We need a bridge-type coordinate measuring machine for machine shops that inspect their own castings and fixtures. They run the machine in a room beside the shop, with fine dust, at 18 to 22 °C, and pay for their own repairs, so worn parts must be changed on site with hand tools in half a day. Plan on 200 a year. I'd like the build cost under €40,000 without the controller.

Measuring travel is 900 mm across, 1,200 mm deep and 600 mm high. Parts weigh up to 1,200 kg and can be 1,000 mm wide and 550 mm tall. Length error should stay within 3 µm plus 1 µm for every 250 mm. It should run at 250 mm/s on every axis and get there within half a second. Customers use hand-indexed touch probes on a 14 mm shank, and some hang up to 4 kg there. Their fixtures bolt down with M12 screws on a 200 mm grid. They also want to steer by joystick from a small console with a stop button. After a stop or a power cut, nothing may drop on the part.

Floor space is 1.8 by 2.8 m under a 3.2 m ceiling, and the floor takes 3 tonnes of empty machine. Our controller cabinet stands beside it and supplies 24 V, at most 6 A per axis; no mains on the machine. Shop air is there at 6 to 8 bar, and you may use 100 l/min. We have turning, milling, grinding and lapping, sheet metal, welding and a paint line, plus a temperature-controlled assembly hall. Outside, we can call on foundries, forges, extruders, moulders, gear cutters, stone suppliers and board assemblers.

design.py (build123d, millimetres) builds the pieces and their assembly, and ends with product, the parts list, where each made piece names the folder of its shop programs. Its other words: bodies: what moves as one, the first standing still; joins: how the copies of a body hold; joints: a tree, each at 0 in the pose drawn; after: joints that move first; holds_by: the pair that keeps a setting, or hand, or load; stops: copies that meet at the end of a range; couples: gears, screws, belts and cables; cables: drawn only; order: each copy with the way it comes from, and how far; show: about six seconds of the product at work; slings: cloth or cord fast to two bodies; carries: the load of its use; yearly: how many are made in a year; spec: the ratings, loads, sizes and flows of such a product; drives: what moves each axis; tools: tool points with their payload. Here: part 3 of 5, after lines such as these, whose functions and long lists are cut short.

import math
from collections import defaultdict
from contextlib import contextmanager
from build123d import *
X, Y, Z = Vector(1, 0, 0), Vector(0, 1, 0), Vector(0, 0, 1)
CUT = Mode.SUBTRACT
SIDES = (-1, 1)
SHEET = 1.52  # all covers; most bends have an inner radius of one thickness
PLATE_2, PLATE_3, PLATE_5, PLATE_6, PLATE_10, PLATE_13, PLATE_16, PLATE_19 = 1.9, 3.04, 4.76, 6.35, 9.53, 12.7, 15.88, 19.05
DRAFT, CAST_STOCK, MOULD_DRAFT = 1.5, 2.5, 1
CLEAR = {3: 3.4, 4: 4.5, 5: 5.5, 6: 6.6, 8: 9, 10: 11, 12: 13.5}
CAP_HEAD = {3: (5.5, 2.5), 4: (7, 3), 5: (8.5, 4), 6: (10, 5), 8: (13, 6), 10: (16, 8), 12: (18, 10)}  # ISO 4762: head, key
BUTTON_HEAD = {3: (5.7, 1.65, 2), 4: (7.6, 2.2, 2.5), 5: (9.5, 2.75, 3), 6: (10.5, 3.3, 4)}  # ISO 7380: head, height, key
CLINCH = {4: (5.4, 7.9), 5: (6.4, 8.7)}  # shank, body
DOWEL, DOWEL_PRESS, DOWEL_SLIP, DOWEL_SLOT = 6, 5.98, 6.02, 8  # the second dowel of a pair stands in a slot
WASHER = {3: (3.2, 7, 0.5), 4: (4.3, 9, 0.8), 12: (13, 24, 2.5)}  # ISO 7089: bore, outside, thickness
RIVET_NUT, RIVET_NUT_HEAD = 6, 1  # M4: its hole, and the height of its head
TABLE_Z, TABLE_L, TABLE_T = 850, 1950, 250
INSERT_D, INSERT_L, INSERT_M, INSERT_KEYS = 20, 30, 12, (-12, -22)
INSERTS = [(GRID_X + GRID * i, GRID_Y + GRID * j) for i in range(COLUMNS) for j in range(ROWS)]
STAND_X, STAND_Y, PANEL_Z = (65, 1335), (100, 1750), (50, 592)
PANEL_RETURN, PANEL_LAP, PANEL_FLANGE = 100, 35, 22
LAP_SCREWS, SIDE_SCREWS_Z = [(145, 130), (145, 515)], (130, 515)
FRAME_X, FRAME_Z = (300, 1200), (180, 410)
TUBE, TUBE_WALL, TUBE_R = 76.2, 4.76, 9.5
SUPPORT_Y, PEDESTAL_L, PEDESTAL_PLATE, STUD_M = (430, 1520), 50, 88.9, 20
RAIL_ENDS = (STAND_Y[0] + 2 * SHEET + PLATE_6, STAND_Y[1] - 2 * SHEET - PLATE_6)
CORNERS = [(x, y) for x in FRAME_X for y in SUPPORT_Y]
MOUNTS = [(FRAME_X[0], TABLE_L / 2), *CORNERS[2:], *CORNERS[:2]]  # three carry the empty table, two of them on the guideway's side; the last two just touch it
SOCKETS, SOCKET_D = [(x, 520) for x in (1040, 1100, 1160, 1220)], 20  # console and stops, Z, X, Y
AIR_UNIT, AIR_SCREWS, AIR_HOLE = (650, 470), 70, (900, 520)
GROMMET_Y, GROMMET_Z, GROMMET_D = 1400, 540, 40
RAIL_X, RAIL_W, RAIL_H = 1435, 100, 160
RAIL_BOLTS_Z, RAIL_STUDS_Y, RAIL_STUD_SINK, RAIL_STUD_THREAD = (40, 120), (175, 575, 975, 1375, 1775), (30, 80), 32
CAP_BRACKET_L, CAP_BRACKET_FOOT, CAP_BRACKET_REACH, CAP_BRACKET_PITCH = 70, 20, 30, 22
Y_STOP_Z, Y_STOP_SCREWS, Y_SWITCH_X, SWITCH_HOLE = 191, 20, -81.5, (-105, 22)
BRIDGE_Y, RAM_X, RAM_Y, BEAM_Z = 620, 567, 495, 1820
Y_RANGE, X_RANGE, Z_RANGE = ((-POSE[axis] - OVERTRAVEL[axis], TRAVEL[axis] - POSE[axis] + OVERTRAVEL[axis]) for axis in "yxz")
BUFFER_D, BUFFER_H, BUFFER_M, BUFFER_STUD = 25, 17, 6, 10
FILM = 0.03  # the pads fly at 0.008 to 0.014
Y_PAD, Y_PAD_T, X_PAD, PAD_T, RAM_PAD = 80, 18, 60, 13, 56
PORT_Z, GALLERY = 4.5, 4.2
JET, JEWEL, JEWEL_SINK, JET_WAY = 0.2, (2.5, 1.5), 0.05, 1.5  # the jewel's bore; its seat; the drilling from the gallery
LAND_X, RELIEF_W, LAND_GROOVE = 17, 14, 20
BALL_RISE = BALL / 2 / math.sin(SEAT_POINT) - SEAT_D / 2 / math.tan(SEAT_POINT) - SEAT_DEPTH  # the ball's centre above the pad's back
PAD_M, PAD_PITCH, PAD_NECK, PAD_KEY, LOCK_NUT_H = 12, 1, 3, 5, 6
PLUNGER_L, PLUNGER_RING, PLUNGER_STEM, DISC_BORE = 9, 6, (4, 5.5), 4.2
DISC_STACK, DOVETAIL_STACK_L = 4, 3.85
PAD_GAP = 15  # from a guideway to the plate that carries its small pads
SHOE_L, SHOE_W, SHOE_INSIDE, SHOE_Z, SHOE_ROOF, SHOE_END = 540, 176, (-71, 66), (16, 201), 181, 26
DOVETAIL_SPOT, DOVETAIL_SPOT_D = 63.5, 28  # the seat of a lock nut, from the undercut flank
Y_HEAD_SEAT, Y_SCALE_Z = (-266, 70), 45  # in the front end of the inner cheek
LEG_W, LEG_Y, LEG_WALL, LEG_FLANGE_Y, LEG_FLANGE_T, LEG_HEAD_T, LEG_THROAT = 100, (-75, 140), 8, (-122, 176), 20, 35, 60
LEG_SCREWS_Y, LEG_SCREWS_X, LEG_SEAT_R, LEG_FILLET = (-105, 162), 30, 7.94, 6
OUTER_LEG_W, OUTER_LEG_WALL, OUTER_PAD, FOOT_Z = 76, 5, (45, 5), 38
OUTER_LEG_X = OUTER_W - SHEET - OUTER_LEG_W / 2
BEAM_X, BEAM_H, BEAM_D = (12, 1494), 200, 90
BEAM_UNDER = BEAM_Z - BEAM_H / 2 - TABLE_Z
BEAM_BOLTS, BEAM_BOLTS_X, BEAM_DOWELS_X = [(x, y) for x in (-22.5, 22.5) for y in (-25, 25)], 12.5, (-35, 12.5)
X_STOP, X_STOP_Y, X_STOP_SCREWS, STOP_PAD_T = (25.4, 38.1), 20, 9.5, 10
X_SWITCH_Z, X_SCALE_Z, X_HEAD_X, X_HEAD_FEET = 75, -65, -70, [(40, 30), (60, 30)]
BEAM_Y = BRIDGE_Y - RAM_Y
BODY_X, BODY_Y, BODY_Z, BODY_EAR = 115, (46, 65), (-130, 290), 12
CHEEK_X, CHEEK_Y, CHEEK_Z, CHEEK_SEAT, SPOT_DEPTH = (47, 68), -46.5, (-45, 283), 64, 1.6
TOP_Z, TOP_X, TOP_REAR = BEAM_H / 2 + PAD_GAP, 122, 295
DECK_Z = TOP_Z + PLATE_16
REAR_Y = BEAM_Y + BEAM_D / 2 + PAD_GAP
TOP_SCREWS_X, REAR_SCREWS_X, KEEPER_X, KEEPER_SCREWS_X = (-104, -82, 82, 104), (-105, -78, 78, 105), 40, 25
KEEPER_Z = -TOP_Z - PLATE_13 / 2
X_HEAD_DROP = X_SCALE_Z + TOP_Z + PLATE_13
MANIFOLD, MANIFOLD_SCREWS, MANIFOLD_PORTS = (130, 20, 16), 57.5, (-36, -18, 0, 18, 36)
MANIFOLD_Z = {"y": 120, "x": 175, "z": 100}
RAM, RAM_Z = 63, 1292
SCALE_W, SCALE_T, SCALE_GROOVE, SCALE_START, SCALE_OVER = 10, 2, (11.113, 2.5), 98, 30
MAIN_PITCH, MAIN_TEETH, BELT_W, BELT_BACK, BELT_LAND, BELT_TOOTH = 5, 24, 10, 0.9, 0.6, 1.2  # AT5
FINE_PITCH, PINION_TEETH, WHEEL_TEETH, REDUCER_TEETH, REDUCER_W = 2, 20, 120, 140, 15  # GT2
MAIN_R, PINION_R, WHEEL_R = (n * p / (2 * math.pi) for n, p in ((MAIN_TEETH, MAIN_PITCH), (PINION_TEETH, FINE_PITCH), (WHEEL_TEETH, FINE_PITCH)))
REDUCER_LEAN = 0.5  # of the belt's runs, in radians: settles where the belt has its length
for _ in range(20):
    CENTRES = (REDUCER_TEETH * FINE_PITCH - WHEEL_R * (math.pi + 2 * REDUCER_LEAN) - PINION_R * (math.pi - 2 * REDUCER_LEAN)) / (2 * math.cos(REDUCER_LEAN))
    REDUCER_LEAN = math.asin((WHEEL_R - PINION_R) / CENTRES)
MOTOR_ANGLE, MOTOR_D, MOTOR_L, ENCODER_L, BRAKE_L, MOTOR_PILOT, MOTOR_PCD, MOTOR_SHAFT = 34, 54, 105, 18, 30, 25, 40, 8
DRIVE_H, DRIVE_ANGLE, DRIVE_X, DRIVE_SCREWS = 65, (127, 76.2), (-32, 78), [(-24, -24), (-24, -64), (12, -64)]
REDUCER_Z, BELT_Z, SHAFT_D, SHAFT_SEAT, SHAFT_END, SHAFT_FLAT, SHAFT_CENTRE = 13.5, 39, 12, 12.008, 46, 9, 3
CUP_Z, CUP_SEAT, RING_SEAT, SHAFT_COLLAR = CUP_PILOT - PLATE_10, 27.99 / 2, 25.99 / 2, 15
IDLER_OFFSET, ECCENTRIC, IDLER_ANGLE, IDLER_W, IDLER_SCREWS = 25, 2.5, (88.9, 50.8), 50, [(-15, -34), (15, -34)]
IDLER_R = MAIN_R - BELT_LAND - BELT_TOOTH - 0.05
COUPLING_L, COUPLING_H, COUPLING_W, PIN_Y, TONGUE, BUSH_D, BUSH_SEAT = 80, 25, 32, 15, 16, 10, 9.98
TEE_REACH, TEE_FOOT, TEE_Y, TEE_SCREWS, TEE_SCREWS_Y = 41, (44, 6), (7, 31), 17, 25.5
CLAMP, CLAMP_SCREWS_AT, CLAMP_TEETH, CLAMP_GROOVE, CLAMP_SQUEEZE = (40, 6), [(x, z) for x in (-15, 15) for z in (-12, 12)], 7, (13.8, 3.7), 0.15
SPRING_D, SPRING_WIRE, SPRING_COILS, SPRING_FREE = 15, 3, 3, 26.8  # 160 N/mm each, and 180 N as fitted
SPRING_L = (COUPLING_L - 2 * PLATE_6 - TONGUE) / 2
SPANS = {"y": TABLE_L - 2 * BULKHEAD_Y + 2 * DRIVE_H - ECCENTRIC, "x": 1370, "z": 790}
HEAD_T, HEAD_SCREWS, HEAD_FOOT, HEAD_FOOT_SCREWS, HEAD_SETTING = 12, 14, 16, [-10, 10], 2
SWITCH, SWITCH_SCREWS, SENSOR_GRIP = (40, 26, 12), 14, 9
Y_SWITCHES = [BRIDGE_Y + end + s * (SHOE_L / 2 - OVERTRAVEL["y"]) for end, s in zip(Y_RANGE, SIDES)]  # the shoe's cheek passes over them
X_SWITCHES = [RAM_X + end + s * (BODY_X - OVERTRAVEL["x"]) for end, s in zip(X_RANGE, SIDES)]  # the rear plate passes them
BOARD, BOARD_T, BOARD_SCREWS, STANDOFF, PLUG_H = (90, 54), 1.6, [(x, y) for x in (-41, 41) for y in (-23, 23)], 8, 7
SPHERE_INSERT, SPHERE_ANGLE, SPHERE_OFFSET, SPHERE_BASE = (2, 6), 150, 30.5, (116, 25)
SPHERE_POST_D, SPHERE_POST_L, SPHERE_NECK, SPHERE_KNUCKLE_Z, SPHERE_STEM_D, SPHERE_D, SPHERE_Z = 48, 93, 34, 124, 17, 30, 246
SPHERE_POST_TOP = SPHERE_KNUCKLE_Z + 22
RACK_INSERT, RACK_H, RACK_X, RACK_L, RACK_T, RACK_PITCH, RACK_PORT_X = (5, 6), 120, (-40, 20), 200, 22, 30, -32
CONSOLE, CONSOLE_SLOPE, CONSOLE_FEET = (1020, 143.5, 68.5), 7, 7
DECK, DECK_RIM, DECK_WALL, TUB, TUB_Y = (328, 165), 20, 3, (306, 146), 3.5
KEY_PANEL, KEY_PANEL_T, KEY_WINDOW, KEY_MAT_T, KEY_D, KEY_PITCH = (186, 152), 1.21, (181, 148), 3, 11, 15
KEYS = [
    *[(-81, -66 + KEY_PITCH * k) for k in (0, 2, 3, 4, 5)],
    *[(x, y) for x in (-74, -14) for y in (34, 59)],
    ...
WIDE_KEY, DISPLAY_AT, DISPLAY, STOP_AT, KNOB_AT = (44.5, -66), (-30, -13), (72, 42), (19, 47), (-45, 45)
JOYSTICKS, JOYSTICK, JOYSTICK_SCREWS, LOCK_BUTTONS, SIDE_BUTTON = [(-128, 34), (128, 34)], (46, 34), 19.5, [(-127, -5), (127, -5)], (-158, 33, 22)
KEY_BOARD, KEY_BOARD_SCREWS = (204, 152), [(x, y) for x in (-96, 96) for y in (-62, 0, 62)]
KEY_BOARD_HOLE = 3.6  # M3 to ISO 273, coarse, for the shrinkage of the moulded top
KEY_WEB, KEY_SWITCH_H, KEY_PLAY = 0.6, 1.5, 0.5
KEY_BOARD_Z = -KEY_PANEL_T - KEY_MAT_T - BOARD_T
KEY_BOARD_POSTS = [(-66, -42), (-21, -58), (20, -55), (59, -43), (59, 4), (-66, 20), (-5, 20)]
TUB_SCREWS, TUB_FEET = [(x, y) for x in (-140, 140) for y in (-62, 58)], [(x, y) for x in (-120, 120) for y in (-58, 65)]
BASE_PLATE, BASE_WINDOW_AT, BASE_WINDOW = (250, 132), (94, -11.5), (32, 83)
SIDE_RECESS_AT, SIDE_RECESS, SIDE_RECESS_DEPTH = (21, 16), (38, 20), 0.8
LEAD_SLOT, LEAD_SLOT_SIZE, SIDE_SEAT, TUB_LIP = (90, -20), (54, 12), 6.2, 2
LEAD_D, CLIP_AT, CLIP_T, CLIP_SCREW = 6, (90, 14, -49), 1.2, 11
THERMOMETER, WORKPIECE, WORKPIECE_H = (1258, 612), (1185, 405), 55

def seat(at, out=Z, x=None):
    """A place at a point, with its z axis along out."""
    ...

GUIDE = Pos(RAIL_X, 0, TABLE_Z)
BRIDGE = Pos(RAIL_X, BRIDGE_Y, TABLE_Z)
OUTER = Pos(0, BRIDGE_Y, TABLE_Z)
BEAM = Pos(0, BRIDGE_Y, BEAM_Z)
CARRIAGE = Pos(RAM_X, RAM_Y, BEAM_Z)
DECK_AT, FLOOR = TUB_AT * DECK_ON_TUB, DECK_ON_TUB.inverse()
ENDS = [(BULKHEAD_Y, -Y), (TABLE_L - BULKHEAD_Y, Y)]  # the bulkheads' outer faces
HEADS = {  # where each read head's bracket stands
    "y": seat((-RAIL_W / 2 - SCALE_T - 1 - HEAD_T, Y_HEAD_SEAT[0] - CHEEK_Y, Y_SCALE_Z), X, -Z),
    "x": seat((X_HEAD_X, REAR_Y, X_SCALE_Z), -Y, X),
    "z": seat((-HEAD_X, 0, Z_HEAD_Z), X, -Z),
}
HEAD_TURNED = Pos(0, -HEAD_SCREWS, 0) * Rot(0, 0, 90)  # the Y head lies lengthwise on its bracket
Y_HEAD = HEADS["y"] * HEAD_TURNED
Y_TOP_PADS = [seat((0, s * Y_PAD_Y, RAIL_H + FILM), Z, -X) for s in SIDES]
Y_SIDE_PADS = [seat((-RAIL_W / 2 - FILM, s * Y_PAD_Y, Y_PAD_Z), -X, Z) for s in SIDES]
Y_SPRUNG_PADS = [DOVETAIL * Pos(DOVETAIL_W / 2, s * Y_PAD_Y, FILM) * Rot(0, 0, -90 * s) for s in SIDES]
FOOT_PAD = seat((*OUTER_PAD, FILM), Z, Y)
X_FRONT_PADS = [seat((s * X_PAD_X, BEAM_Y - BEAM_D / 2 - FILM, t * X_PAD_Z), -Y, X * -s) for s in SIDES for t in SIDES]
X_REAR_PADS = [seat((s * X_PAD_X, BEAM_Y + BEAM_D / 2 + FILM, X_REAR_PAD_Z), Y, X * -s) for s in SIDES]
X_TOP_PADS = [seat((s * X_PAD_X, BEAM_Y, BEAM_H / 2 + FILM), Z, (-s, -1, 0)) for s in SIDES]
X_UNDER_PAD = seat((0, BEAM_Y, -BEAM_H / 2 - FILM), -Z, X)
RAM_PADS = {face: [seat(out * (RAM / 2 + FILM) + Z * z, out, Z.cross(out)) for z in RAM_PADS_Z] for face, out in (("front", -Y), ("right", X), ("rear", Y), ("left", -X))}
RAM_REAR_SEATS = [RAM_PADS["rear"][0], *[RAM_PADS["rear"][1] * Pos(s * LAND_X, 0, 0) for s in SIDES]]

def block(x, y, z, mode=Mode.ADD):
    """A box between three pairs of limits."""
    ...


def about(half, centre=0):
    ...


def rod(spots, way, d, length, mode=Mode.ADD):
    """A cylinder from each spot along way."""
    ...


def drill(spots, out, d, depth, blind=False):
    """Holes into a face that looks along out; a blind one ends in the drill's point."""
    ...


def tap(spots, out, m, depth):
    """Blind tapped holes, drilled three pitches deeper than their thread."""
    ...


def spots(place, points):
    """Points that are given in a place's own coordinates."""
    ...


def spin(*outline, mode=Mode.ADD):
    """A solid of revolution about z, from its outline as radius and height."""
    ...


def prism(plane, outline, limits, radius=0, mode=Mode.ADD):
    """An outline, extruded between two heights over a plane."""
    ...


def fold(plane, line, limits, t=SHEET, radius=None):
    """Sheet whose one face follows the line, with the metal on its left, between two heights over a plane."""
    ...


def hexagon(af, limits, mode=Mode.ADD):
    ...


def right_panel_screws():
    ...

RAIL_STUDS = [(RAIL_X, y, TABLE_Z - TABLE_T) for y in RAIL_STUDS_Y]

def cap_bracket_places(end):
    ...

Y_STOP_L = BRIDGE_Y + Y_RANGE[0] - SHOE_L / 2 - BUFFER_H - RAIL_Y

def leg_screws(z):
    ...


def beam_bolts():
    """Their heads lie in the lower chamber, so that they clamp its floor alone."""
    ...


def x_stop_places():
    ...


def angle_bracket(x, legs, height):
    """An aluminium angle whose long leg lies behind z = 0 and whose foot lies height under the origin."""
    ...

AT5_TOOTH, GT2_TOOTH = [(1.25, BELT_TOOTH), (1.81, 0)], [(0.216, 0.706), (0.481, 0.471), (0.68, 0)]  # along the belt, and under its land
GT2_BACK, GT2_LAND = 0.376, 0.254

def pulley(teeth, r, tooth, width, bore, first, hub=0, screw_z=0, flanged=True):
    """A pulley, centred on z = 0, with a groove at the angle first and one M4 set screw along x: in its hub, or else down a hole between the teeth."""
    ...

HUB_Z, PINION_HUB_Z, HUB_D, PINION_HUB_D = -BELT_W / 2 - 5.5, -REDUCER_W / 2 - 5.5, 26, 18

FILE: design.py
def make_pinion():
    ahead = CENTRES * math.cos(REDUCER_LEAN) / PINION_R
    return pulley(PINION_TEETH, PINION_R - GT2_LAND, GT2_TOOTH, REDUCER_W, MOTOR_SHAFT, 90 + math.degrees(ahead - REDUCER_LEAN), PINION_HUB_D, PINION_HUB_Z)


def make_main_pulley():
    return pulley(MAIN_TEETH, MAIN_R - BELT_LAND, AT5_TOOTH, BELT_W, SHAFT_D, 0, HUB_D, HUB_Z)


def belt(r1, r2, span, pitch, width, tooth, back, land):
    """An endless belt round two pulleys, the second one at x = span; its first tooth stands where it leaves the first pulley."""
    lean = math.asin((r1 - r2) / span)
    run, wrap = span * math.cos(lean), r2 * (math.pi - 2 * lean)
    on = lambda x, r, a: (x + r * math.cos(a), r * math.sin(a))
    start = math.pi / 2 - lean

    def point(s, h):
        if s < 0 or s >= 2 * run + wrap:
            return on(0, r1 + h, start - s / r1 if s < 0 else -start - (s - 2 * run - wrap) / r1)
        if run <= s < run + wrap:
            return on(span, r2 + h, start - (s - run) / r2)
        side, along = (1, s) if s < run else (-1, 2 * run + wrap - s)
        x, y = on(0, r1 + h, start)
        return x + along * math.cos(lean), side * (y - along * math.sin(lean))

    count = round((2 * run + wrap + r1 * (math.pi + 2 * lean)) / pitch)
    flanks = [(-u, depth) for u, depth in tooth[::-1]] + tooth
    teeth = Wire.make_polygon([(*point(k * pitch + u, -land - depth), 0) for k in range(count) for u, depth in flanks])
    with BuildLine() as outside:
        a, b = on(0, r1 + back, start), on(span, r2 + back, start)
        Line(a, b)
        ThreePointArc(b, (span + r2 + back, 0), (b[0], -b[1]))
        Line((b[0], -b[1]), (a[0], -a[1]))
        ThreePointArc((a[0], -a[1]), (-r1 - back, 0), a)
    with BuildPart() as band:
        extrude(Pos(0, 0, -width / 2) * Face(outside.wire(), [teeth]), width, dir=Z, clean=False)
    return band.part


def make_reducer_belt():
    return belt(WHEEL_R, PINION_R, CENTRES, FINE_PITCH, REDUCER_W, GT2_TOOTH, GT2_BACK, GT2_LAND)


def make_main_belt(axis):
    return belt(MAIN_R, MAIN_R, SPANS[axis], MAIN_PITCH, BELT_W, AT5_TOOTH, BELT_BACK, BELT_LAND)


def make_idler():
    """A flanged roller on two 6803 bearings, N7; the belt's teeth run on it."""
    r, face = IDLER_R, 6
    with BuildPart() as idler:
        spin((0, -7.5), (r + 4, -7.5), (r + 4, -face), (r, -face), (r, face), (r + 4, face), (r + 4, 7.5), (0, 7.5))
        spin((0, 7.5), (13.5, 7.5), (RING_SEAT, 7), (RING_SEAT, -5), (11.5, -5), (11.5, -7.5), (0, -7.5), mode=CUT)
    return idler.part


def make_eccentric():
    """Turned by its flats to tension the belt, then clamped by its screw; origin on the journal's axis, at its seat."""
    end, r = IDLER_OFFSET + 5, 8.5
    with BuildPart() as eccentric:
        spin((0, 0), (r - 0.5, 0), (r, 0.5), (r, end), (9.7, end), (9.7, end + 8), (0, end + 8))
        for s in SIDES:
            block(about(10), (s * 8.5, s * 10), (end + 3, end + 8), CUT)
        drill([(ECCENTRIC, 0, end + 8)], Z, CLEAR[6], end + 8)
    return eccentric.part


def make_idler_spacer():
    with BuildPart() as spacer:
        spin((8.55, 0), (11, 0), (11, IDLER_OFFSET - 10), (9.8, IDLER_OFFSET - 9), (9.8, IDLER_OFFSET - 5), (8.55, IDLER_OFFSET - 5))
    return spacer.part


def make_idler_bracket():
    height = DRIVE_H - ECCENTRIC
    with BuildPart() as bracket:
        angle_bracket(about(IDLER_W / 2), IDLER_ANGLE, height)
        drill([(0, 0, 0)], Z, 6, PLATE_10)
        drill([(x, -height, z) for x, z in IDLER_SCREWS], -Y, CLEAR[6], PLATE_10)
    return bracket.part


def make_coupling_yoke():
    """Clamped on the belt's back, which lies on y = 0; its pin and springs carry the tongue."""
    with BuildPart() as yoke:
        block(about(COUPLING_L / 2), (0, COUPLING_H), about(COUPLING_W / 2))
        block(about(COUPLING_L / 2 - PLATE_6), (PLATE_6, COUPLING_H), about(COUPLING_W), CUT)
        drill([(COUPLING_L / 2, PIN_Y, 0)], X, DOWEL_PRESS, COUPLING_L)
        drill([(x, 0, z) for x, z in CLAMP_SCREWS_AT], -Y, CLEAR[4], PLATE_6)
    return yoke.part


def make_belt_clamp():
    """Grips seven teeth, and squeezes the belt's back when its rims bear on the yoke."""
    land = BELT_BACK + BELT_LAND - CLAMP_SQUEEZE
    with BuildPart() as clamp:
        block(about(CLAMP[0] / 2), (-CLAMP[1], 0), about(COUPLING_W / 2))
        block(about(CLAMP[0]), (-land, 0), about(7), CUT)
        with BuildSketch(Plane.XZ.offset(land)):
            with GridLocations(MAIN_PITCH, 0, CLAMP_TEETH, 1):
                SlotOverall(*CLAMP_GROOVE, rotation=90)
        extrude(amount=BELT_TOOTH + CLAMP_SQUEEZE + 0.1, mode=CUT)
        drill([(x, 0, z) for x, z in CLAMP_SCREWS_AT], Y, 4, CLAMP[1])
    return clamp.part


def make_coupling_tee():
    """Screwed to the slide; its bush is as long as the pin stands off the belt, so that the yoke can't cock."""
    (width, t), half = TEE_FOOT, TONGUE / 2
    right = [(half, -9), (half, TEE_REACH - t), (width / 2, TEE_REACH - t), (width / 2, TEE_REACH)]
    with BuildPart() as tee:
        with BuildSketch(Plane.XZ.offset(-TEE_Y[1])) as outline:
            Polygon(*right, *[(-x, z) for x, z in right[::-1]], align=None)
            fillet([v for v in outline.vertices().group_by(Axis.Y)[1] if abs(v.X) < TONGUE], 4.5)
        extrude(amount=TEE_Y[1] - TEE_Y[0])
        drill([(half, PIN_Y, 0)], X, BUSH_SEAT, TONGUE)
        drill([(s * TEE_SCREWS, TEE_SCREWS_Y, TEE_REACH) for s in SIDES], Z, CLEAR[5], t)
    return tee.part


def make_coupling_spring():
    with BuildPart() as spring:
        spin((SPRING_D / 2 - SPRING_WIRE, 0), (SPRING_D / 2, 0), (SPRING_D / 2, SPRING_L), (SPRING_D / 2 - SPRING_WIRE, SPRING_L))
    return spring.part


# ---------------------------------------------------------------- Scales, switches and boards


def make_scale(length):
    with BuildPart() as strip:
        block((0, length), about(SCALE_W / 2), (0, SCALE_T))
    return strip.part


def sensor(size, screws):
    """A sealed block with two sunk M3 screws, which looks along z."""
    length, width, height = size
    with BuildPart() as body:
        block(about(length / 2), about(width / 2), (0, height))
        chamfer(body.edges().filter_by(Axis.Z), 1)
        drill([(s * screws, 0, height) for s in SIDES], Z, CLEAR[3], height)
        drill([(s * screws, 0, height) for s in SIDES], Z, 6.2, height - SENSOR_GRIP)
    return body.part


def make_read_head():
    return sensor((40, 16, HEAD_T), HEAD_SCREWS)


def make_limit_switch():
    return sensor(SWITCH, SWITCH_SCREWS)

def make_head_bracket():
    """Holds a read head between a cheek and the guideway; its slots set the gap to the scale. It takes the head crosswise or lengthwise."""
    t = PLATE_3
    with BuildPart() as bracket:
        fold(Plane.YZ, [(10, 0), (CHEEK_Y - t, 0), (CHEEK_Y - t, -HEAD_FOOT - 8)], about(20), t, radius=2)
        holes = [(s * HEAD_SCREWS, 0, 0) for s in SIDES]
        drill(holes + spots(HEAD_TURNED, holes), Z, 3, t)
        with BuildSketch(Plane.XZ.offset(-CHEEK_Y)):
            with Locations(*[(x, -HEAD_FOOT) for x in HEAD_FOOT_SCREWS]):
                SlotCenterToCenter(HEAD_SETTING, CLEAR[4], rotation=90)
        extrude(amount=t, mode=CUT)
    return bracket.part


def make_x_head_bracket():
    """Screwed to the keeper from below, where its slots set the gap to the scale; origin in the head's back."""
    t, (reach, toe) = PLATE_3, (size + 10 for size in X_HEAD_FEET[1])
    with BuildPart() as bracket:
        fold(Plane.YZ, [(10, 0), (-X_HEAD_DROP, 0), (-X_HEAD_DROP, toe)], (-20, reach), t, radius=2)
        block((20, reach), about(2 * X_HEAD_DROP), (-t, 10), CUT)
        drill([(s * HEAD_SCREWS, 0, 0) for s in SIDES], Z, 3, t)
        with BuildSketch(Plane.XZ.offset(X_HEAD_DROP)):
            with Locations(*X_HEAD_FEET):
                SlotCenterToCenter(HEAD_SETTING, CLEAR[4], rotation=90)
        extrude(amount=t, mode=CUT)
    return bracket.part


def make_axis_board():
    with BuildPart() as board:
        with BuildSketch():
            RectangleRounded(*BOARD, 2)
            with Locations(*BOARD_SCREWS):
                Circle(1.6, mode=CUT)
        extrude(amount=BOARD_T)
    return board.part


def make_socket():
    """Panel socket for a cable from the controller, with its nut behind the panel."""
    with BuildPart() as socket:
        spin((0, -18), (SOCKET_D / 2, -18), (SOCKET_D / 2, 0), (14, 0), (14, 3), (11.5, 3), (11.5, 20), (9, 20), (9, 6), (0, 6))
    return socket.part


def make_ring_nut(d, outside, height):
    with BuildPart() as nut:
        hexagon(outside, (0, height))
        drill([(0, 0, height)], Z, d, height)
    return nut.part


def make_grommet():
    r = GROMMET_D / 2
    with BuildPart() as grommet:
        spin((r - 4, 2), (r + 4, 2), (r + 4, 0), (r, 0), (r, -SHEET), (r + 4, -SHEET), (r + 4, -SHEET - 2), (r - 4, -SHEET - 2))
    return grommet.part


def make_buffer():
    r, m = BUFFER_D / 2, BUFFER_M / 2
    with BuildPart() as buffer:
        spin((0, -BUFFER_STUD), (m, -BUFFER_STUD), (m, 0), (r, 0), (r, BUFFER_H - 1), (r - 1, BUFFER_H), (0, BUFFER_H))
    return buffer.part


# ---------------------------------------------------------------- Reference sphere and module rack


def make_sphere_base():
    """Screwed to an insert at -x; the post stands at +x."""
    (d, h), r = SPHERE_BASE, SPHERE_BASE[0] / 2
    with BuildPart() as base:
        spin((0, 0), (r - 0.5, 0), (r, 0.5), (r, h - 2), (r - 2, h), (0, h))
        for x, z, out, m in ((-SPHERE_OFFSET, h, Z, INSERT_M), (SPHERE_OFFSET, 0, -Z, 8)):
            drill([(x, 0, z)], out, CLEAR[m], h)
            drill([(x, 0, z)], out, CAP_HEAD[m][0] + 2.5, m + 1)
    return base.part


def make_sphere_post():
    r, neck, top = SPHERE_POST_D / 2, SPHERE_NECK / 2, SPHERE_POST_TOP
    waist = SPHERE_KNUCKLE_Z - math.sqrt(r**2 - neck**2)
    with BuildPart() as post:
        with Locations((0, 0, SPHERE_KNUCKLE_Z)):
            Sphere(r)
        spin((0, 0), (r - 0.5, 0), (r, 0.5), (r, SPHERE_POST_L), (neck, SPHERE_POST_L + r - neck), (neck, waist), (0, waist))
        block(about(r), about(r), (top, top + r), CUT)
        tap([(0, 0, 0)], -Z, 8, 16)
        tap([(0, 0, top)], Z, 8, 14)
    return post.part


SPHERE_STEM_L = SPHERE_Z - SPHERE_BASE[1] - SPHERE_POST_TOP


def make_sphere_stem():
    """M8 into the post; the sphere is bonded on its pin. Origin at its shoulder."""
    r, neck = SPHERE_STEM_D / 2, SPHERE_STEM_L - SPHERE_D / 2 + 0.4
    with BuildPart() as stem:
        spin((0, -12), (3.2, -12), (4, -11.2), (4, -3), (3.1, -3), (3.1, 0), (r, 0), (r, 30), (3.5, neck - 2), (3.5, neck), (2.5, neck), (2.5, neck + 8), (0, neck + 8))
    return stem.part


def make_sphere():
    """Ceramic, 30 mm, to ISO 10360-5."""
    with BuildPart() as sphere:
        Sphere(SPHERE_D / 2)
        drill([(0, 0, -SPHERE_D / 2)], -Z, 7.2, 0.4)
        drill([(0, 0, -SPHERE_D / 2)], -Z, 5.1, 9)
    return sphere.part


def make_rack_post():
    """M12 into an insert."""
    with BuildPart() as post:
        spin((0, -18), (4.8, -18), (6, -16.8), (6, -4), (4.7, -4), (4.7, 0), (26.5, 0), (27, 0.5), (27, 18), (13, 34), (13, 55), (7, 88), (7, RACK_H), (0, RACK_H))
        tap([(0, 0, RACK_H)], Z, 5, 12)
    return post.part


RACK_PORTS = [RACK_PITCH * (k - 2.5) for k in range(6)]


def make_rack():
    """Six ports, open to the left, in which modules hang under the lids."""
    with BuildPart() as rack:
        prism(Plane.XZ, [(RACK_X[0], 0), (RACK_X[1], 0), (RACK_X[1], RACK_T - 8), (RACK_X[1] - 8, RACK_T), (RACK_X[0], RACK_T)], about(RACK_L / 2))
        with BuildSketch():
            with Locations(*[(RACK_PORT_X - 10, y) for y in RACK_PORTS]):
                SlotCenterToCenter(20, 18)
        extrude(amount=RACK_T - 4, mode=CUT)
        drill([(0, 0, RACK_T)], Z, CLEAR[5], RACK_T)
        drill([(0, 0, RACK_T)], Z, 9.5, 12)
    return rack.part


def make_rack_lid():
    with BuildPart() as plate:
        block((RACK_X[0] + 2, -6), about(11), (0, 1))
    return plate.part


# ---------------------------------------------------------------- Console


def boss(places, way, d, length, mode=Mode.ADD):
    """A moulded post from each place along way: d across there, and wider by its draft."""
    with Locations(*[seat(place, way) for place in places]):
        Cone(d / 2, d / 2 + length * math.tan(math.radians(MOULD_DRAFT)), length, align=(Align.CENTER, Align.CENTER, Align.MIN), mode=mode)


def tub_screws(z):
    return [(x, y, z) for x, y in TUB_SCREWS]


def joystick_screws(z):
    return [(x + s * JOYSTICK_SCREWS, y + t * JOYSTICK_SCREWS, z) for x, y in JOYSTICKS for s in SIDES for t in SIDES]


def make_console_top():
    with BuildPart() as top:
        with BuildSketch(Plane.XY.offset(-DECK_RIM)):
            RectangleRounded(*DECK, 5)
        extrude(amount=DECK_RIM, taper=MOULD_DRAFT)
        fillet(top.edges().group_by(Axis.Z)[-1], 2)
        with BuildSketch(Plane.XY.offset(-DECK_RIM)):
            RectangleRounded(DECK[0] - 2 * DECK_WALL, DECK[1] - 2 * DECK_WALL, 2)
        extrude(amount=DECK_RIM - DECK_WALL, taper=MOULD_DRAFT, mode=CUT)
        boss(tub_screws(-DECK_RIM), Z, 6, DECK_RIM - DECK_WALL)
        boss(tub_screws(-DECK_WALL), -Z, 1.9, DECK_RIM, CUT)
        rod([(x, y, KEY_BOARD_Z + BOARD_T) for x, y in KEY_BOARD_SCREWS], Z, 8, KEY_MAT_T)
        drill([(x, y, KEY_BOARD_Z + BOARD_T) for x, y in KEY_BOARD_SCREWS], -Z, 4, KEY_MAT_T + 0.4)
        for size, depth in (((KEY_PANEL[0] + 0.6, KEY_PANEL[1] + 0.6), KEY_PANEL_T), (KEY_WINDOW, DECK_WALL)):
            with BuildSketch():
                RectangleRounded(*size, 2)
            extrude(amount=-depth, mode=CUT)
        drill([(x, y, 0) for x, y in JOYSTICKS], Z, JOYSTICK[1] + 1, DECK_WALL)
        drill(joystick_screws(0), Z, CLEAR[3], DECK_WALL)
        drill([(x, y, 0) for x, y in LOCK_BUTTONS], Z, 7.4, DECK_WALL)
    return top.part


def tub_form(inset):
    """The tub as a solid, so far inside its outer face."""
    with BuildPart() as form:
        with BuildSketch(Plane(FLOOR).offset(inset)):
            with Locations((0, TUB_Y)):
                RectangleRounded(TUB[0] - 2 * inset, TUB[1] - 2 * inset, 6 - inset)
        with BuildSketch(Plane.XY.offset(-DECK_RIM - TUB_LIP)) as rim:
            RectangleRounded(DECK[0] - 2 - 2 * inset, DECK[1] - 2 - 2 * inset, 5 - inset)
        loft(ruled=True)
        extrude(rim.sketch, TUB_LIP)
    return form.part


def side_recess(grow=0):
    """The room over the shallow panel in the tub's left wall."""
    with BuildPart() as room:
        with BuildSketch(Plane(FLOOR * seat((-TUB[0] / 2, *SIDE_RECESS_AT), X, Y))):
            RectangleRounded(SIDE_RECESS[0] + 2 * grow, SIDE_RECESS[1] + 2 * grow, 2 + grow, rotation=CONSOLE_SLOPE)
        extrude(amount=-DECK[0] / 2)
    return room.part


def make_console_tub():
    """Origin in the deck; posts stand under the board where the keys are pressed."""
    button, deep = spots(FLOOR, [SIDE_BUTTON])[0], CONSOLE[2] + DECK_RIM
    clip_screw = Vector(CLIP_AT) + X * CLIP_SCREW
    with BuildPart() as fittings:
        boss(tub_screws(-DECK_RIM), -Z, 12, deep)
        boss([(x, y, KEY_BOARD_Z - 0.1) for x, y in KEY_BOARD_POSTS], -Z, 3.5, deep)
        boss([clip_screw], -Z, 6, deep)
        with BuildSketch(Plane.YZ.offset(button.X)):  # a square seat for the side button's nut
            with Locations((button.Y, button.Z + 12)):
                Trapezoid(28, 50, 90 - 2 * MOULD_DRAFT, align=(Align.CENTER, Align.MAX))
        extrude(amount=SIDE_SEAT)
        with BuildPart(mode=Mode.INTERSECT):
            add(tub_form(1))
            block(about(DECK[0]), about(DECK[1]), (-DECK_RIM, 0))
    with BuildPart() as recess:
        add(side_recess())
        add(tub_form(SIDE_RECESS_DEPTH), mode=CUT)
    with BuildPart() as tub:
        add(tub_form(0))
        add(tub_form(DECK_WALL), mode=CUT)
        add(recess.part, mode=CUT)
        add(fittings.part)
        boss(tub_screws(-DECK_RIM - DECK_WALL), -Z, 7, deep, CUT)
        drill(tub_screws(-DECK_RIM), Z, CLEAR[3], DECK_WALL)
        boss([clip_screw - Z * 11], Z, 2, 11, CUT)
        rod([button], X, 24, SIDE_SEAT)
        rod([button], -X, 24, 6, CUT)
        drill([button], -X, 16.4, SIDE_SEAT)
        with BuildSketch(Plane(FLOOR)):
            with Locations(LEAD_SLOT):
                SlotOverall(*LEAD_SLOT_SIZE, rotation=90)
        extrude(amount=2 * DECK_WALL, dir=Z, mode=CUT)
    return tub.part


def make_console_base():
    """Steel floor inside the tub, with which the console stands against 9 N on a joystick"""
    middle = Plane(FLOOR).offset(DECK_WALL + PLATE_6 / 2)
    posts = [middle.to_local_coords(middle.intersect(Axis((x, y, 0), Z))) for x, y in KEY_BOARD_POSTS]
    with BuildPart() as plate:
        with BuildSketch():
            with Locations((0, TUB_Y)):
                RectangleRounded(*BASE_PLATE, 5)
            with Locations(BASE_WINDOW_AT):
                RectangleRounded(*BASE_WINDOW, 8, mode=CUT)
            with Locations(*[(post.X, post.Y) for post in posts]):
                Circle(4.5, mode=CUT)
        extrude(amount=PLATE_6)
    return plate.part


def make_lead_grommet():
    """Lines the slot in the tub's floor; origin under the floor."""
    length, width = LEAD_SLOT_SIZE
    with BuildPart() as grommet:
        for grow, z, height, mode in ((-0.4, 0, DECK_WALL, Mode.ADD), (2, DECK_WALL, 1.5, Mode.ADD), (-2, 0, DECK_WALL + 1.5, CUT)):
            with BuildSketch(Plane.XY.offset(z)):
                SlotOverall(length + 2 * grow, width + 2 * grow, rotation=90)
            extrude(amount=height, mode=mode)
    return grommet.part


def make_lead_clip():
    """A P-clip, drawn shut; it takes the pull of the lead, which runs along y."""
    r = LEAD_D / 2 + CLIP_T
    with BuildPart() as clip:
        rod([(0, -5, r)], Y, 2 * r, 10)
        block((0, CLIP_SCREW + 5), about(5), (0, 2 * CLIP_T))
        rod([(0, -5, r)], Y, LEAD_D, 10, CUT)
        drill([(CLIP_SCREW, 0, 0)], -Z, 4.4, 2 * CLIP_T)
    return clip.part


def key_caps(grow):
    """The outline of every key, as a sketch."""
    with BuildSketch() as caps:
        with Locations(*KEYS):
            Circle(KEY_D / 2 + grow)
        with Locations(WIDE_KEY):
            SlotCenterToCenter(KEY_PITCH, KEY_D + 2 * grow)
    return caps.sketch


def make_key_panel():
    with BuildPart() as panel:
        with BuildSketch():
            RectangleRounded(*KEY_PANEL, 2)
            add(key_caps(0.3), mode=CUT)
            with Locations(DISPLAY_AT):
                RectangleRounded(DISPLAY[0] - 4, DISPLAY[1] - 4, 1, mode=CUT)
            for spot, d in ((STOP_AT, 16.2), (KNOB_AT, 7.2)):
                with Locations(spot):
                    Circle(d / 2, mode=CUT)
        extrude(amount=KEY_PANEL_T)
    return panel.part


def console_ways():
    """Where the stop button and the speed knob pass through the mat and the board."""
    with BuildSketch() as ways:
        for spot, d in ((STOP_AT, 30), (KNOB_AT, 24)):
            with Locations(spot):
                Circle(d / 2)
    return ways.sketch


def make_key_mat():
    """Silicone; each key hangs by a thin web over its switch. Origin on the board."""
    with BuildPart() as mat:
        with BuildSketch():
            RectangleRounded(KEY_WINDOW[0] - 0.6, KEY_WINDOW[1] - 0.6, 2)
            add(console_ways(), mode=CUT)
            with Locations(DISPLAY_AT):
                RectangleRounded(DISPLAY[0] + 1, DISPLAY[1] + 1, 0.5, mode=CUT)
        extrude(amount=KEY_MAT_T)
        extrude(Plane.XY.offset(KEY_MAT_T) * key_caps(0), KEY_PANEL_T + 1)
        extrude(key_caps(1), KEY_MAT_T - KEY_WEB, mode=CUT)
        rod([(x, y, KEY_SWITCH_H + KEY_PLAY) for x, y in (*KEYS, WIDE_KEY)], Z, 3, KEY_WEB + KEY_PLAY)
    return mat.part


def make_key_board():
    with BuildPart() as board:
        with BuildSketch():
            RectangleRounded(*KEY_BOARD, 2)
            add(console_ways(), mode=CUT)
            with Locations(*KEY_BOARD_SCREWS):
                Circle(KEY_BOARD_HOLE / 2, mode=CUT)
        extrude(amount=BOARD_T)
    return board.part


def make_display():
    with BuildPart() as display:
        block(about(DISPLAY[0] / 2), about(DISPLAY[1] / 2), (0, KEY_MAT_T))
    return display.part


def make_joystick():
    """Flange, boot and sensor body; M3 from below."""
    flange, body = JOYSTICK
    with BuildPart() as joystick:
        with BuildSketch():
            RectangleRounded(flange, flange, 4)
        extrude(amount=6)
        rod([(0, 0, 0)], -Z, body, 26)
        for k, r in enumerate((21, 17, 12.5)):  # the folds of the boot
            rod([(0, 0, 6 + 8 * k)], Z, 2 * r - 7, 8)
            with Locations((0, 0, 10.5 + 8 * k)):
                Torus(r - 3.5, 3.3)
        drill([(s * JOYSTICK_SCREWS, t * JOYSTICK_SCREWS, 0) for s in SIDES for t in SIDES], -Z, 3, 5.5)
    return joystick.part


def make_joystick_grip():
    with BuildPart() as grip:
        spin((0, 30), (6, 30), (6, 34), (13, 36), (13, 38), (6, 40), (9.5, 62), (9.5, 72), (0, 72))
        fillet(grip.edges().sort_by(Axis.Z)[-1], 5)
    return grip.part


def make_stop_body():
    """Emergency stop, 16 mm, with two normally closed contacts behind the panel."""
    with BuildPart() as body:
        spin((0, -28), (7.3, -28), (7.3, -10), (8, -10), (8, 0), (12, 0), (12, 3), (10, 9), (0, 9))
    return body.part


def make_stop_head():
    with BuildPart() as head:
        spin((0, 9), (6.5, 9), (6.5, 13), (13, 15), (14, 25), (0, 26))
    return head.part


def make_push_button(d, head, height, length):
    with BuildPart() as button:
        spin((0, -length), (d / 2, -length), (d / 2, 0), (head / 2, 0), (head / 2, height - 1), (head / 2 - 1, height), (0, height))
    return button.part


def make_potentiometer():
    """Sets the speed; origin on the back of the panel."""
    with BuildPart() as pot:
        spin((0, -10), (8.5, -10), (8.5, 0), (3.5, 0), (3.5, 6), (3, 6), (3, 18), (0, 18))
    return pot.part


def make_speed_knob():
    with BuildPart() as knob:
        spin((7, 0), (11, 0), (11, 2), (7.5, 5), (6.5, 21), (0, 22), (0, 17), (2.98, 17), (2.98, 6), (7, 4))
    return knob.part


def make_thermometer():
    """A desk instrument that leans on its prop."""
    with BuildPart() as case:
        prism(Plane.YZ, [(0, 0), (18, 0), (36, 42), (50, 0), (54, 0), (39, 49), (57, 88), (40, 95)], about(44))
    return case.part


def make_thermometer_display():
    with BuildPart() as display:
        block(about(39), (38, 98), (0, 0.6))
    return display.part


def make_workpiece():
    with BuildPart() as work:
        prism(Plane.YZ, [(-31, 0), (31, 0), (31, WORKPIECE_H + 9), (-31, WORKPIECE_H - 9)], about(22))
    return work.part


# ---------------------------------------------------------------- Standard parts


def shank(m, length):
    c = min(0.12 * m, 0.6)
    spin((0, 0), (m / 2, 0), (m / 2, c - length), (m / 2 - c, -length), (0, -length))


def cap_screw(m, length):
    head, key = CAP_HEAD[m]
    with BuildPart() as screw:
        shank(m, length)
        spin((0, 0), (head / 2, 0), (head / 2, 0.9 * m), (head / 2 - 0.1 * m, m), (0, m))
        hexagon(key, (0.45 * m, m), CUT)
    return screw.part


def button_screw(m, length):
    head, height, key = BUTTON_HEAD[m]
    with BuildPart() as screw:
        shank(m, length)
        spin((0, 0), (head / 2, 0), (head / 2, 0.15 * height), (0.42 * head, 0.55 * height), (0.62 * key, height), (0, height))
        hexagon(key, (0.4 * height, height), CUT)
    return screw.part


def sunk_screw(m, length):
    with BuildPart() as screw:
        shank(m, length)
        spin((0, 0), (1.12 * m, 0), (m / 2, -0.62 * m), (0, -0.62 * m))
        hexagon(BUTTON_HEAD[m][2], (-0.44 * m, 0), CUT)
    return screw.part


def set_screw(m, length):
    with BuildPart() as screw:
        shank(m, length)
        hexagon(m / 2, (-1.95, 0), CUT)
    return screw.part


def tapping_screw(length):
    with BuildPart() as screw:
        spin((0, -length), (0.3, -length), (1.45, 2.3 - length), (1.45, 0), (2.75, 0), (2.75, 1.4), (1.8, 2.4), (0, 2.4))
        hexagon(2, (1.1, 2.4), CUT)
    return screw.part


def clinch_nut(m):
    neck, body = CLINCH[m]
    with BuildPart() as nut:
        spin((m / 2, -0.9), (neck / 2, -0.9), (neck / 2, 0), (body / 2, 0), (body / 2, 2), (m / 2, 2))
    return nut.part


def rivet_nut():
    """M4, without the collar that setting raises behind the sheet"""
    r = RIVET_NUT / 2
    with BuildPart() as nut:
        spin((2.35, RIVET_NUT_HEAD), (4.5, RIVET_NUT_HEAD), (4.5, 0), (r, 0), (r, -9.6), (r - 0.4, -10), (2, -10), (2, -5.5), (2.35, -5.5))
    return nut.part


def dowel(length):
    r = DOWEL / 2
    with BuildPart() as pin:
        spin((0, 0), (r - 0.6, 0), (r, 0.6), (r, length - 0.6), (r - 0.6, length), (0, length))
    return pin.part


def ring(bore, outside, width):
    with BuildPart() as sleeve:
        spin((bore / 2, 0), (outside / 2, 0), (outside / 2, width), (bore / 2, width))
    return sleeve.part


def o_ring(bore, cord):
    with BuildPart() as seal:
        Torus((bore + cord) / 2, cord / 2)
    return seal.part


def standoff():
    with BuildPart() as spacer:
        hexagon(5.5, (0, STANDOFF))
        rod([(0, 0, 0)], -Z, 3, 6)
        drill([(0, 0, STANDOFF)], Z, 3, 6)
    return spacer.part


def heat_set_insert():
    with BuildPart() as insert:
        spin((1.5, 0), (2, 0), (2, -3), (1.5, -3))
    return insert.part


def lock_nut_m5():
    with BuildPart() as nut:
        hexagon(8, (0, 4.7))
        spin((0, 4.7), (3.75, 4.7), (3.2, 6.2), (0, 6.2))
        drill([(0, 0, 6.2)], Z, 5, 6.2)
    return nut.part


def rubber_foot():
    with BuildPart() as foot:
        spin((0, 0), (10, 0), (8.4, -CONSOLE_FEET), (0, -CONSOLE_FEET))
    return foot.part


# ---------------------------------------------------------------- Assembly, in the order of the work

# Every screw of the bridge, the carriage, the ram and the drives that has no lock nut is set with medium thread locker, and the elbows,
# the piston, the gland and the hanger with thread sealant; they are listed as bare threads
AT, BODIES, JOINS, STEPS = defaultdict(list), defaultdict(list), [], [[]]
WORLD = Location()
SOFT_STACK, STIFF_STACK, DOVETAIL_STACK = "Disc spring stack", "Nested disc spring stack", "Dovetail disc spring stack"  # 145, 300 and 500 N as fitted


def xyz(vector):
    return [round(value, 4) + 0.0 for value in vector]


def turned(place, way):
    """A direction that is given in a place's own coordinates."""
    return (place * Pos(way)).position - place.position


def copies(body, name, places):
    first = len(AT[name]) + 1
    AT[name] += places
    names = [f"{name}-{first + k}" for k in range(len(places))]
    BODIES[body] += names
    return names


def fit(body, name, *places, way=Z, travel=60):
    """Puts a copy in each place, from the side way of its own frame, and gives the copies' names."""
    names, sides = copies(body, name, places), defaultdict(list)
    for copy, place in zip(names, places):
        sides[tuple(xyz(turned(place, way)))].append(copy)
    STEPS[-1] += [{"put": put, "from": list(side), "travel": travel} for side, put in sides.items()]
    return names


def fit_round(body, name, place, *moves):
    """Puts one copy round a corner; the moves lead from its place outward, in its own frame."""
    names = copies(body, name, [place])
    STEPS[-1].append({"put": names, "path": [xyz(turned(place, move)) for move in moves]})
    return names


def fit_unit(parts, way=Z, travel=60):
    """Puts the parts of one bought unit, each as body, name and place, in one step."""
    names = [copies(body, name, [place])[0] for body, name, place in parts]
    STEPS[-1].append({"put": names, "from": xyz(turned(parts[0][2], way)), "travel": travel})
    return names


def loop_on(body, name, place):
    """An endless belt is looped over its pulleys while they are slack"""
    names = copies(body, name, [place])
    STEPS[-1].append({"put": names, "in_place": "wound"})
    return names


def screws(body, kind, m, length, frame, points, out):
    """Screws whose heads bear at the points of a frame, on a face that looks along out."""
    return fit(body, f"{kind} screw M{m}x{length}", *[frame * seat(point, out) for point in points], travel=length + 5)


def join(how, firsts, seconds):
    """Joins copies pair by pair, or all of them to one."""
    JOINS.extend([a, b, how] for a, b in zip(firsts, seconds * len(firsts) if len(seconds) == 1 else seconds))


@contextmanager
def aside(name, way, travel, then=None):
    """What is fitted inside this block is built on the bench, and goes in as one; then is a further move on its way out."""
    STEPS.append([])
    yield
    steps = STEPS.pop()
    way_in = {"path": [xyz(way * travel), xyz(then)]} if then else {"from": xyz(way), "travel": travel}
    STEPS[-1] += [{"group": name, "steps": steps}, {"put": [f"@{name}"], **way_in}]


def moved(points, by):
    return [Vector(point) + by for point in points]


def elbow_place(pad, r, barb):
    return seat(spots(pad, [(r, 0, PORT_Z)])[0], pad.x_axis.direction, barb)


def fit_pads(body, name, frame, pads, r, barbs, then=None):
    """Each pad gets its jewels and its elbow, and is pushed on to its screw, where it stays; then is its way out of a channel."""
    jets = [s * LAND_X for s in SIDES] if name == "Ram pad" else [0]
    for pad, barb in zip(pads, barbs):
        with aside(f"{name.lower()} {len(AT[name]) + 1}", turned(pad, -Z), 6 if then else 20, then):
            bearing = fit(body, name, frame * pad)
            join("glue", fit(body, "Jewel", *[frame * pad * Pos(x, 0, JEWEL_SINK) for x in jets], way=-Z, travel=5), bearing)
            fit(body, "Elbow", frame * elbow_place(pad, r, barb), travel=10)


def fit_adjusters(body, frame, pads, t, springs=None, name=None):
    """A screw for each pad, run in on the bench. A sprung one is a cartridge, whose O-ring keeps plunger and springs in it."""
    for pad in pads:
        centre = frame * pad * Pos(0, 0, t + BALL_RISE)
        with aside(f"pad screw {len(AT['O-ring']) + 1}", turned(pad, Z), 65):
            fit(body, "Plunger" if springs else name or "Ball screw", centre)
            for z in (PLUNGER_RING, 0) if springs else (0,):
                fit(body, "O-ring", centre * Pos(0, 0, z), travel=15, way=Z if z else -Z)
            if springs:
                fit(body, springs, centre * Pos(0, 0, PLUNGER_L), travel=10)
                fit(body, name or "Preload screw", centre * Pos(0, 0, (DOVETAIL_STACK_L - DISC_STACK) * (springs == DOVETAIL_STACK)), travel=15)


def fit_locks(body, frame, pads, wall, side=Z):
    """Once a screw is set, a nut locks it, so far from the guideway."""
    for pad in pads:
        fit(body, "Lock nut M12x1", frame * pad * Pos(0, 0, wall - FILM), way=side, travel=16)


def fit_sensor(body, name, place, length=14):
    fit(body, name, place, travel=15)
    screws(body, "Cap", 3, length, place, [(s * (HEAD_SCREWS if name == "Read head" else SWITCH_SCREWS), 0, SENSOR_GRIP) for s in SIDES], Z)


def fit_head_bracket(body, place, head=WORLD):
    with aside(f"{body} read head", turned(place, -Y), 70):
        fit(body, "Head bracket", place)
        fit_sensor(body, "Read head", place * head, 12)
    screws(body, "Cap", 4, 10, place, [(x, CHEEK_Y - PLATE_3, -HEAD_FOOT) for x in HEAD_FOOT_SCREWS], -Y)


def fit_manifold(body, place, spare):
    """The outlets that are spare, each as x and side, are plugged."""
    manifold = fit(body, "Manifold", place, travel=20)
    screws(body, "Cap", 4, 25, place, [(s * MANIFOLD_SCREWS, 0, MANIFOLD[2]) for s in SIDES], Z)
    plugs = [place * seat((x, s * (MANIFOLD[1] / 2 + 3), MANIFOLD[2] / 2), Y * s) for x, s in spare]
    join("press", fit(body, "Blanking plug", *plugs, travel=13), manifold)  # the outlet's collet grips it


def fit_tie(body, place):
    """Its foot is pushed into the sheet, and its strap is then drawn shut"""
    STEPS[-1].append({"put": copies(body, "Cable tie", [place]), "in_place": "tied"})


def fit_grommet(place):
    fit("table", "Grommet", place, travel=10)


# ---- Stand
with aside("stand", Z, 100):
    rails, uprights = [], [*CORNERS, MOUNTS[0]]
    for z in FRAME_Z:
        if rails:
            posts = fit("table", "Stand post", *[Pos(x, y, FRAME_Z[0] + TUBE / 2) for x, y in uprights])
        pair = fit("table", "Stand rail", *[seat((x, RAIL_ENDS[0], z), Y, X) for x in FRAME_X], way=-Y)
        cross = fit("table", "Stand cross rail", *[seat((FRAME_X[0] + TUBE / 2, y, z), X, -Z) for y in SUPPORT_Y], way=-X, travel=100)
        for rail in pair:
            join("weld", cross, [rail])
        for y, out in zip(RAIL_ENDS, (-Y, Y)):
            join("weld", fit("table", "Rail cap", *[seat((x, y, z), out, X) for x in FRAME_X]), pair)
        rails.append(pair)
    for pair, z, out, sites in zip(rails, FRAME_Z, (-Z, Z), (CORNERS, uprights)):
        join("weld", posts, [pair[FRAME_X.index(x)] for x, _ in uprights])
        roots = [seat((x, y, z + out.Z * TUBE / 2), out, X) for x, y in sites]
        pedestals = fit("table", "Pedestal", *roots)
        join("weld", pedestals, [pair[FRAME_X.index(x)] for x, _ in sites])
        join("weld", fit("table", "Pedestal plate", *[root * Pos(0, 0, PEDESTAL_L) for root in roots]), pedestals)
    STAND_RISE = TUBE / 2 + PEDESTAL_L + PLATE_19
    fit("table", "Nut M20", *[seat((x, y, FRAME_Z[0] - STAND_RISE), -Z, X) for x, y in CORNERS])
    fit("table", "Levelling foot", *[Pos(x, y, 0) for x, y in CORNERS], way=-Z, travel=80)
fit("table", "Nut M20", *[Pos(x, y, FRAME_Z[1] + STAND_RISE) for x, y in uprights])
mounts = fit("table", "Table mount", *[Pos(x, y, TABLE_Z - TABLE_T) for x, y in MOUNTS], travel=80)

for name, y, out in (("Front panel", STAND_Y[0] + SHEET, -Y), ("Rear panel", STAND_Y[1] - SHEET, Y)):
    face = Pos(0, y, 0)
    with aside(name.lower(), out, 60):
        panel = fit("table", name, face)
        nuts = [seat((x, -out.Y * SHEET, z), -out) for x, z in LAP_SCREWS + [(AIR_UNIT[0] + s * AIR_SCREWS, AIR_UNIT[1]) for s in SIDES if out == Y]]
        nuts += [seat((STAND_X[1] - 2 * SHEET, -out.Y * PANEL_FLANGE * 0.6, z), -X) for z in SIDE_SCREWS_Z]
        join("press", fit("table", "Clinch nut M5", *[face * nut for nut in nuts], travel=10), panel)
        if out == Y:
            fit("table", "Socket", *[face * seat((x, 0, z), Y) for x, z in SOCKETS], travel=25)
            fit("table", "Socket nut", *[face * seat((x, -SHEET, z), -Y) for x, z in SOCKETS], travel=25)
            fit_grommet(face * seat((AIR_HOLE[0], 0, AIR_HOLE[1]), Y))
    screws("table", "Button", 5, 10, face, [(x, 0, z) for x in FRAME_X for z in FRAME_Z], out)
AIR_UNIT_AT = seat((AIR_UNIT[0], STAND_Y[1] - SHEET, AIR_UNIT[1]), Y, -X)
fit("table", "Air unit", AIR_UNIT_AT)
screws("table", "Button", 5, 10, AIR_UNIT_AT, [(s * AIR_SCREWS, 0, 3) for s in SIDES], Z)
fit("table", "Left panel", WORLD, way=-X, travel=110)
for y, out in zip(STAND_Y, (-Y, Y)):
    screws("table", "Button", 5, 10, WORLD, [(x, y, z) for x, z in LAP_SCREWS], out)
fit("table", "Right panel", WORLD, way=X)
screws("table", "Button", 5, 10, WORLD, right_panel_screws(), X)
fit_grommet(seat((STAND_X[1], GROMMET_Y, GROMMET_Z), X))

# ---- Table and Y guideway
table = fit("table", "Table", WORLD, travel=100)
join("rests", table * len(mounts), mounts)
join("glue", fit("table", "Table insert", *[Pos(x, y, TABLE_Z - 0.1) for x, y in INSERTS], travel=40), table)
join("glue", fit("table", "Track tape", Pos(0, 0, TABLE_Z)), table)
rail = fit("table", "Y rail", GUIDE)
join("glue", rail, table)
fit("table", "Washer M12", *[seat(spot, -Z) for spot in moved(RAIL_STUDS, Z * RAIL_STUD_SINK[1])], travel=90)
screws("table", "Cap", 12, 200, WORLD, moved(RAIL_STUDS, Z * (RAIL_STUD_SINK[1] - WASHER[12][2])), -Z)
# Each scale is bonded hard at its datum end only, and floats on elastic tape for the rest
join("glue", fit("table", "Y scale", GUIDE * seat((-RAIL_W / 2, BRIDGE_Y + Y_HEAD.position.Y + Y_RANGE[0] - SCALE_OVER, Y_SCALE_Z), -X, Y)), rail)

# ---- Shoe: it slides on from the rail's front end, with the air on and its sprung screws slack
with aside("shoe", -Y, BRIDGE_Y + SHOE_L / 2):
    fit("bridge", "Shoe", BRIDGE)
    fit_adjusters("bridge", BRIDGE, Y_TOP_PADS + Y_SIDE_PADS, Y_PAD_T)
    fit_adjusters("bridge", BRIDGE, Y_SPRUNG_PADS, Y_PAD_T, DOVETAIL_STACK, "Long preload screw")
    for s, *pads in zip(SIDES, Y_SIDE_PADS, Y_TOP_PADS, Y_SPRUNG_PADS):
        for pad, barb in zip(pads, (-X, Z, X)):
            fit_pads("bridge", "Y pad", BRIDGE, [pad], Y_PAD / 2, [barb], then=Y * s * 110)
fit_locks("bridge", BRIDGE, Y_TOP_PADS, SHOE_Z[1] - RAIL_H)
fit_locks("bridge", BRIDGE, Y_SIDE_PADS, (SHOE_W - RAIL_W) / 2)
fit_locks("bridge", BRIDGE, Y_SPRUNG_PADS, DOVETAIL_SPOT)
fit_head_bracket("bridge", BRIDGE * HEADS["y"], HEAD_TURNED)

# ---- Bulkheads
for end, (name, (y, out)) in enumerate(zip(("Front bulkhead", "Rear bulkhead"), ENDS)):
    face = GUIDE * Pos(0, y, 0)
    fit("table", name, face, way=out)
    screws("table", "Cap", 10, 30, face, [(0, 0, z) for z in RAIL_BOLTS_Z], out)
    stop = face * seat(Z * Y_STOP_Z - out * PLATE_10, -out, X)
    fit("table", "Y stop", stop)
    screws("table", "Cap", 8, 25, face, [(s * Y_STOP_SCREWS, 0, Y_STOP_Z) for s in SIDES], out)
    fit("table", "Rubber buffer", stop * Pos(0, 0, Y_STOP_L), travel=20)
    fit_sensor("table", "Limit switch", GUIDE * seat((Y_SWITCH_X, Y_SWITCHES[end], 0), Z, Y))
    for place in cap_bracket_places(end):
        fit("table", "Cap bracket", GUIDE * place, way=Y)
        screws("table", "Button", 5, 12, GUIDE * place, [(-CAP_BRACKET_FOOT, PLATE_5, s * CAP_BRACKET_PITCH) for s in SIDES], Y)

# ---- Bridge
MANIFOLDS = {
    "y": seat((-SHOE_W / 2, 0, MANIFOLD_Z["y"]), -X, -Y),
    "x": seat((0, BODY_Y[1], MANIFOLD_Z["x"]), Y, -X),
    "z": seat((0, CHEEK_Y, MANIFOLD_Z["z"]), -Y, X),
}
fit_manifold("bridge", BRIDGE * MANIFOLDS["y"], [(x, -1) for x in MANIFOLD_PORTS[1:4]])
with aside("drive leg", Z, 60):
    leg = fit("bridge", "Drive leg", BRIDGE)
    join("press", fit("bridge", "Dowel 6x30", *[BRIDGE * Pos(0, y, SHOE_Z[1] - 15) for y in LEG_SCREWS_Y], way=-Z, travel=20), leg)
screws("bridge", "Cap", 10, 35, BRIDGE, leg_screws(SHOE_Z[1] + LEG_FLANGE_T), Z)

join("press", fit("bridge", "Dowel 6x20", *[BRIDGE * Pos(x, 0, BEAM_UNDER - 11) for x in BEAM_DOWELS_X], travel=20), leg)
with aside("outer leg", Z, 30):
    foot = OUTER * Pos(OUTER_LEG_X, 0, FOOT_Z)
    fit("bridge", "Outer foot", foot)
    fit_adjusters("bridge", OUTER, [FOOT_PAD], Y_PAD_T, name="Foot screw")
    fit_locks("bridge", OUTER, [FOOT_PAD], FOOT_Z - LOCK_NUT_H, -Z)  # two spanners reach in under the foot
    fit("bridge", "Outer leg", foot * Pos(0, 0, PLATE_19))
    screws("bridge", "Cap", 10, 30, foot, [(x, y, 11) for x, y in BEAM_BOLTS], -Z)
    fit_pads("bridge", "Y pad", OUTER, [FOOT_PAD], Y_PAD / 2, [Z])
beam = fit("bridge", "Beam", BEAM)
fit("bridge", "Cap screw M10x30", *[BEAM * Pos(bolt) for bolt in beam_bolts()], travel=BEAM_H + 30)
join("glue", fit("bridge", "X scale", BEAM * seat((RAM_X + X_HEAD_X + X_RANGE[0] - SCALE_OVER, BEAM_D / 2, X_SCALE_Z), Y, X)), beam)
for place in x_stop_places():
    stop = fit("bridge", "X stop", BEAM * place)
    screws("bridge", "Sunk", 5, 20, BEAM * place, [(0, s * X_STOP_SCREWS, PLATE_10 - 0.1) for s in SIDES], Z)
    join("glue", fit("bridge", "Stop pad", BEAM * place), stop)
for x in X_SWITCHES:
    fit_sensor("bridge", "Limit switch", BEAM * seat((x, BEAM_D / 2, X_SWITCH_Z), Y, X))

# ---- Carriage: body and top plate are hung on the beam with their pads on, and then closed round it
INWARD = [Z, -Z]  # the barbs of the ram's pads point to each other


def fit_x_plate(name, way, travel, pads, barb, springs=None):
    with aside(name.lower(), way, travel):
        fit("carriage", name, CARRIAGE)
        fit_adjusters("carriage", CARRIAGE, pads, PAD_T, springs)
        fit_pads("carriage", "X pad", CARRIAGE, pads, X_PAD / 2, [barb] * len(pads))


with aside("carriage body", Z, 250):
    fit("carriage", "Carriage body", CARRIAGE)
    fit_adjusters("carriage", CARRIAGE, X_FRONT_PADS + RAM_REAR_SEATS + RAM_PADS["left"], PAD_T)
    fit_adjusters("carriage", CARRIAGE, RAM_PADS["right"], PAD_T, SOFT_STACK)
    fit_locks("carriage", CARRIAGE, RAM_REAR_SEATS[:1], BODY_Y[1] - RAM / 2)  # the ram's datum, set once by a depth gauge; the four screws that square the ram stay in reach
    for face in ("right", "rear", "left"):
        fit_pads("carriage", "Ram pad", CARRIAGE, RAM_PADS[face], RAM_PAD / 2, INWARD, then=-Y * 100)
    fit_pads("carriage", "X pad", CARRIAGE, X_FRONT_PADS, X_PAD / 2, [Z] * 4)
    fit_x_plate("Top plate", Y, 60, X_TOP_PADS, Z)
    screws("carriage", "Cap", 8, 35, CARRIAGE, [(x, BODY_Y[0] + SPOT_DEPTH, TOP_Z + PLATE_16 / 2) for x in TOP_SCREWS_X], -Y)
fit_x_plate("Keeper", -Z, 60, [X_UNDER_PAD], -Y, SOFT_STACK)
screws("carriage", "Cap", 6, 30, CARRIAGE, [(s * KEEPER_SCREWS_X, BODY_Y[0] + SPOT_DEPTH, KEEPER_Z) for s in SIDES], -Y)
fit_x_plate("Rear plate", Y, 130, X_REAR_PADS, Z, STIFF_STACK)
screws("carriage", "Cap", 6, 30, CARRIAGE, [(x, REAR_Y + PLATE_13 / 2, DECK_Z) for x in REAR_SCREWS_X], Z)
screws("carriage", "Cap", 6, 25, CARRIAGE, [(s * KEEPER_SCREWS_X, REAR_Y + PLATE_13, KEEPER_Z) for s in SIDES], Y)
fit_locks("carriage", CARRIAGE, X_TOP_PADS, PAD_GAP + PLATE_16)
fit_locks("carriage", CARRIAGE, X_FRONT_PADS, BEAM_Y - BEAM_D / 2 - BODY_Y[0] - SPOT_DEPTH)
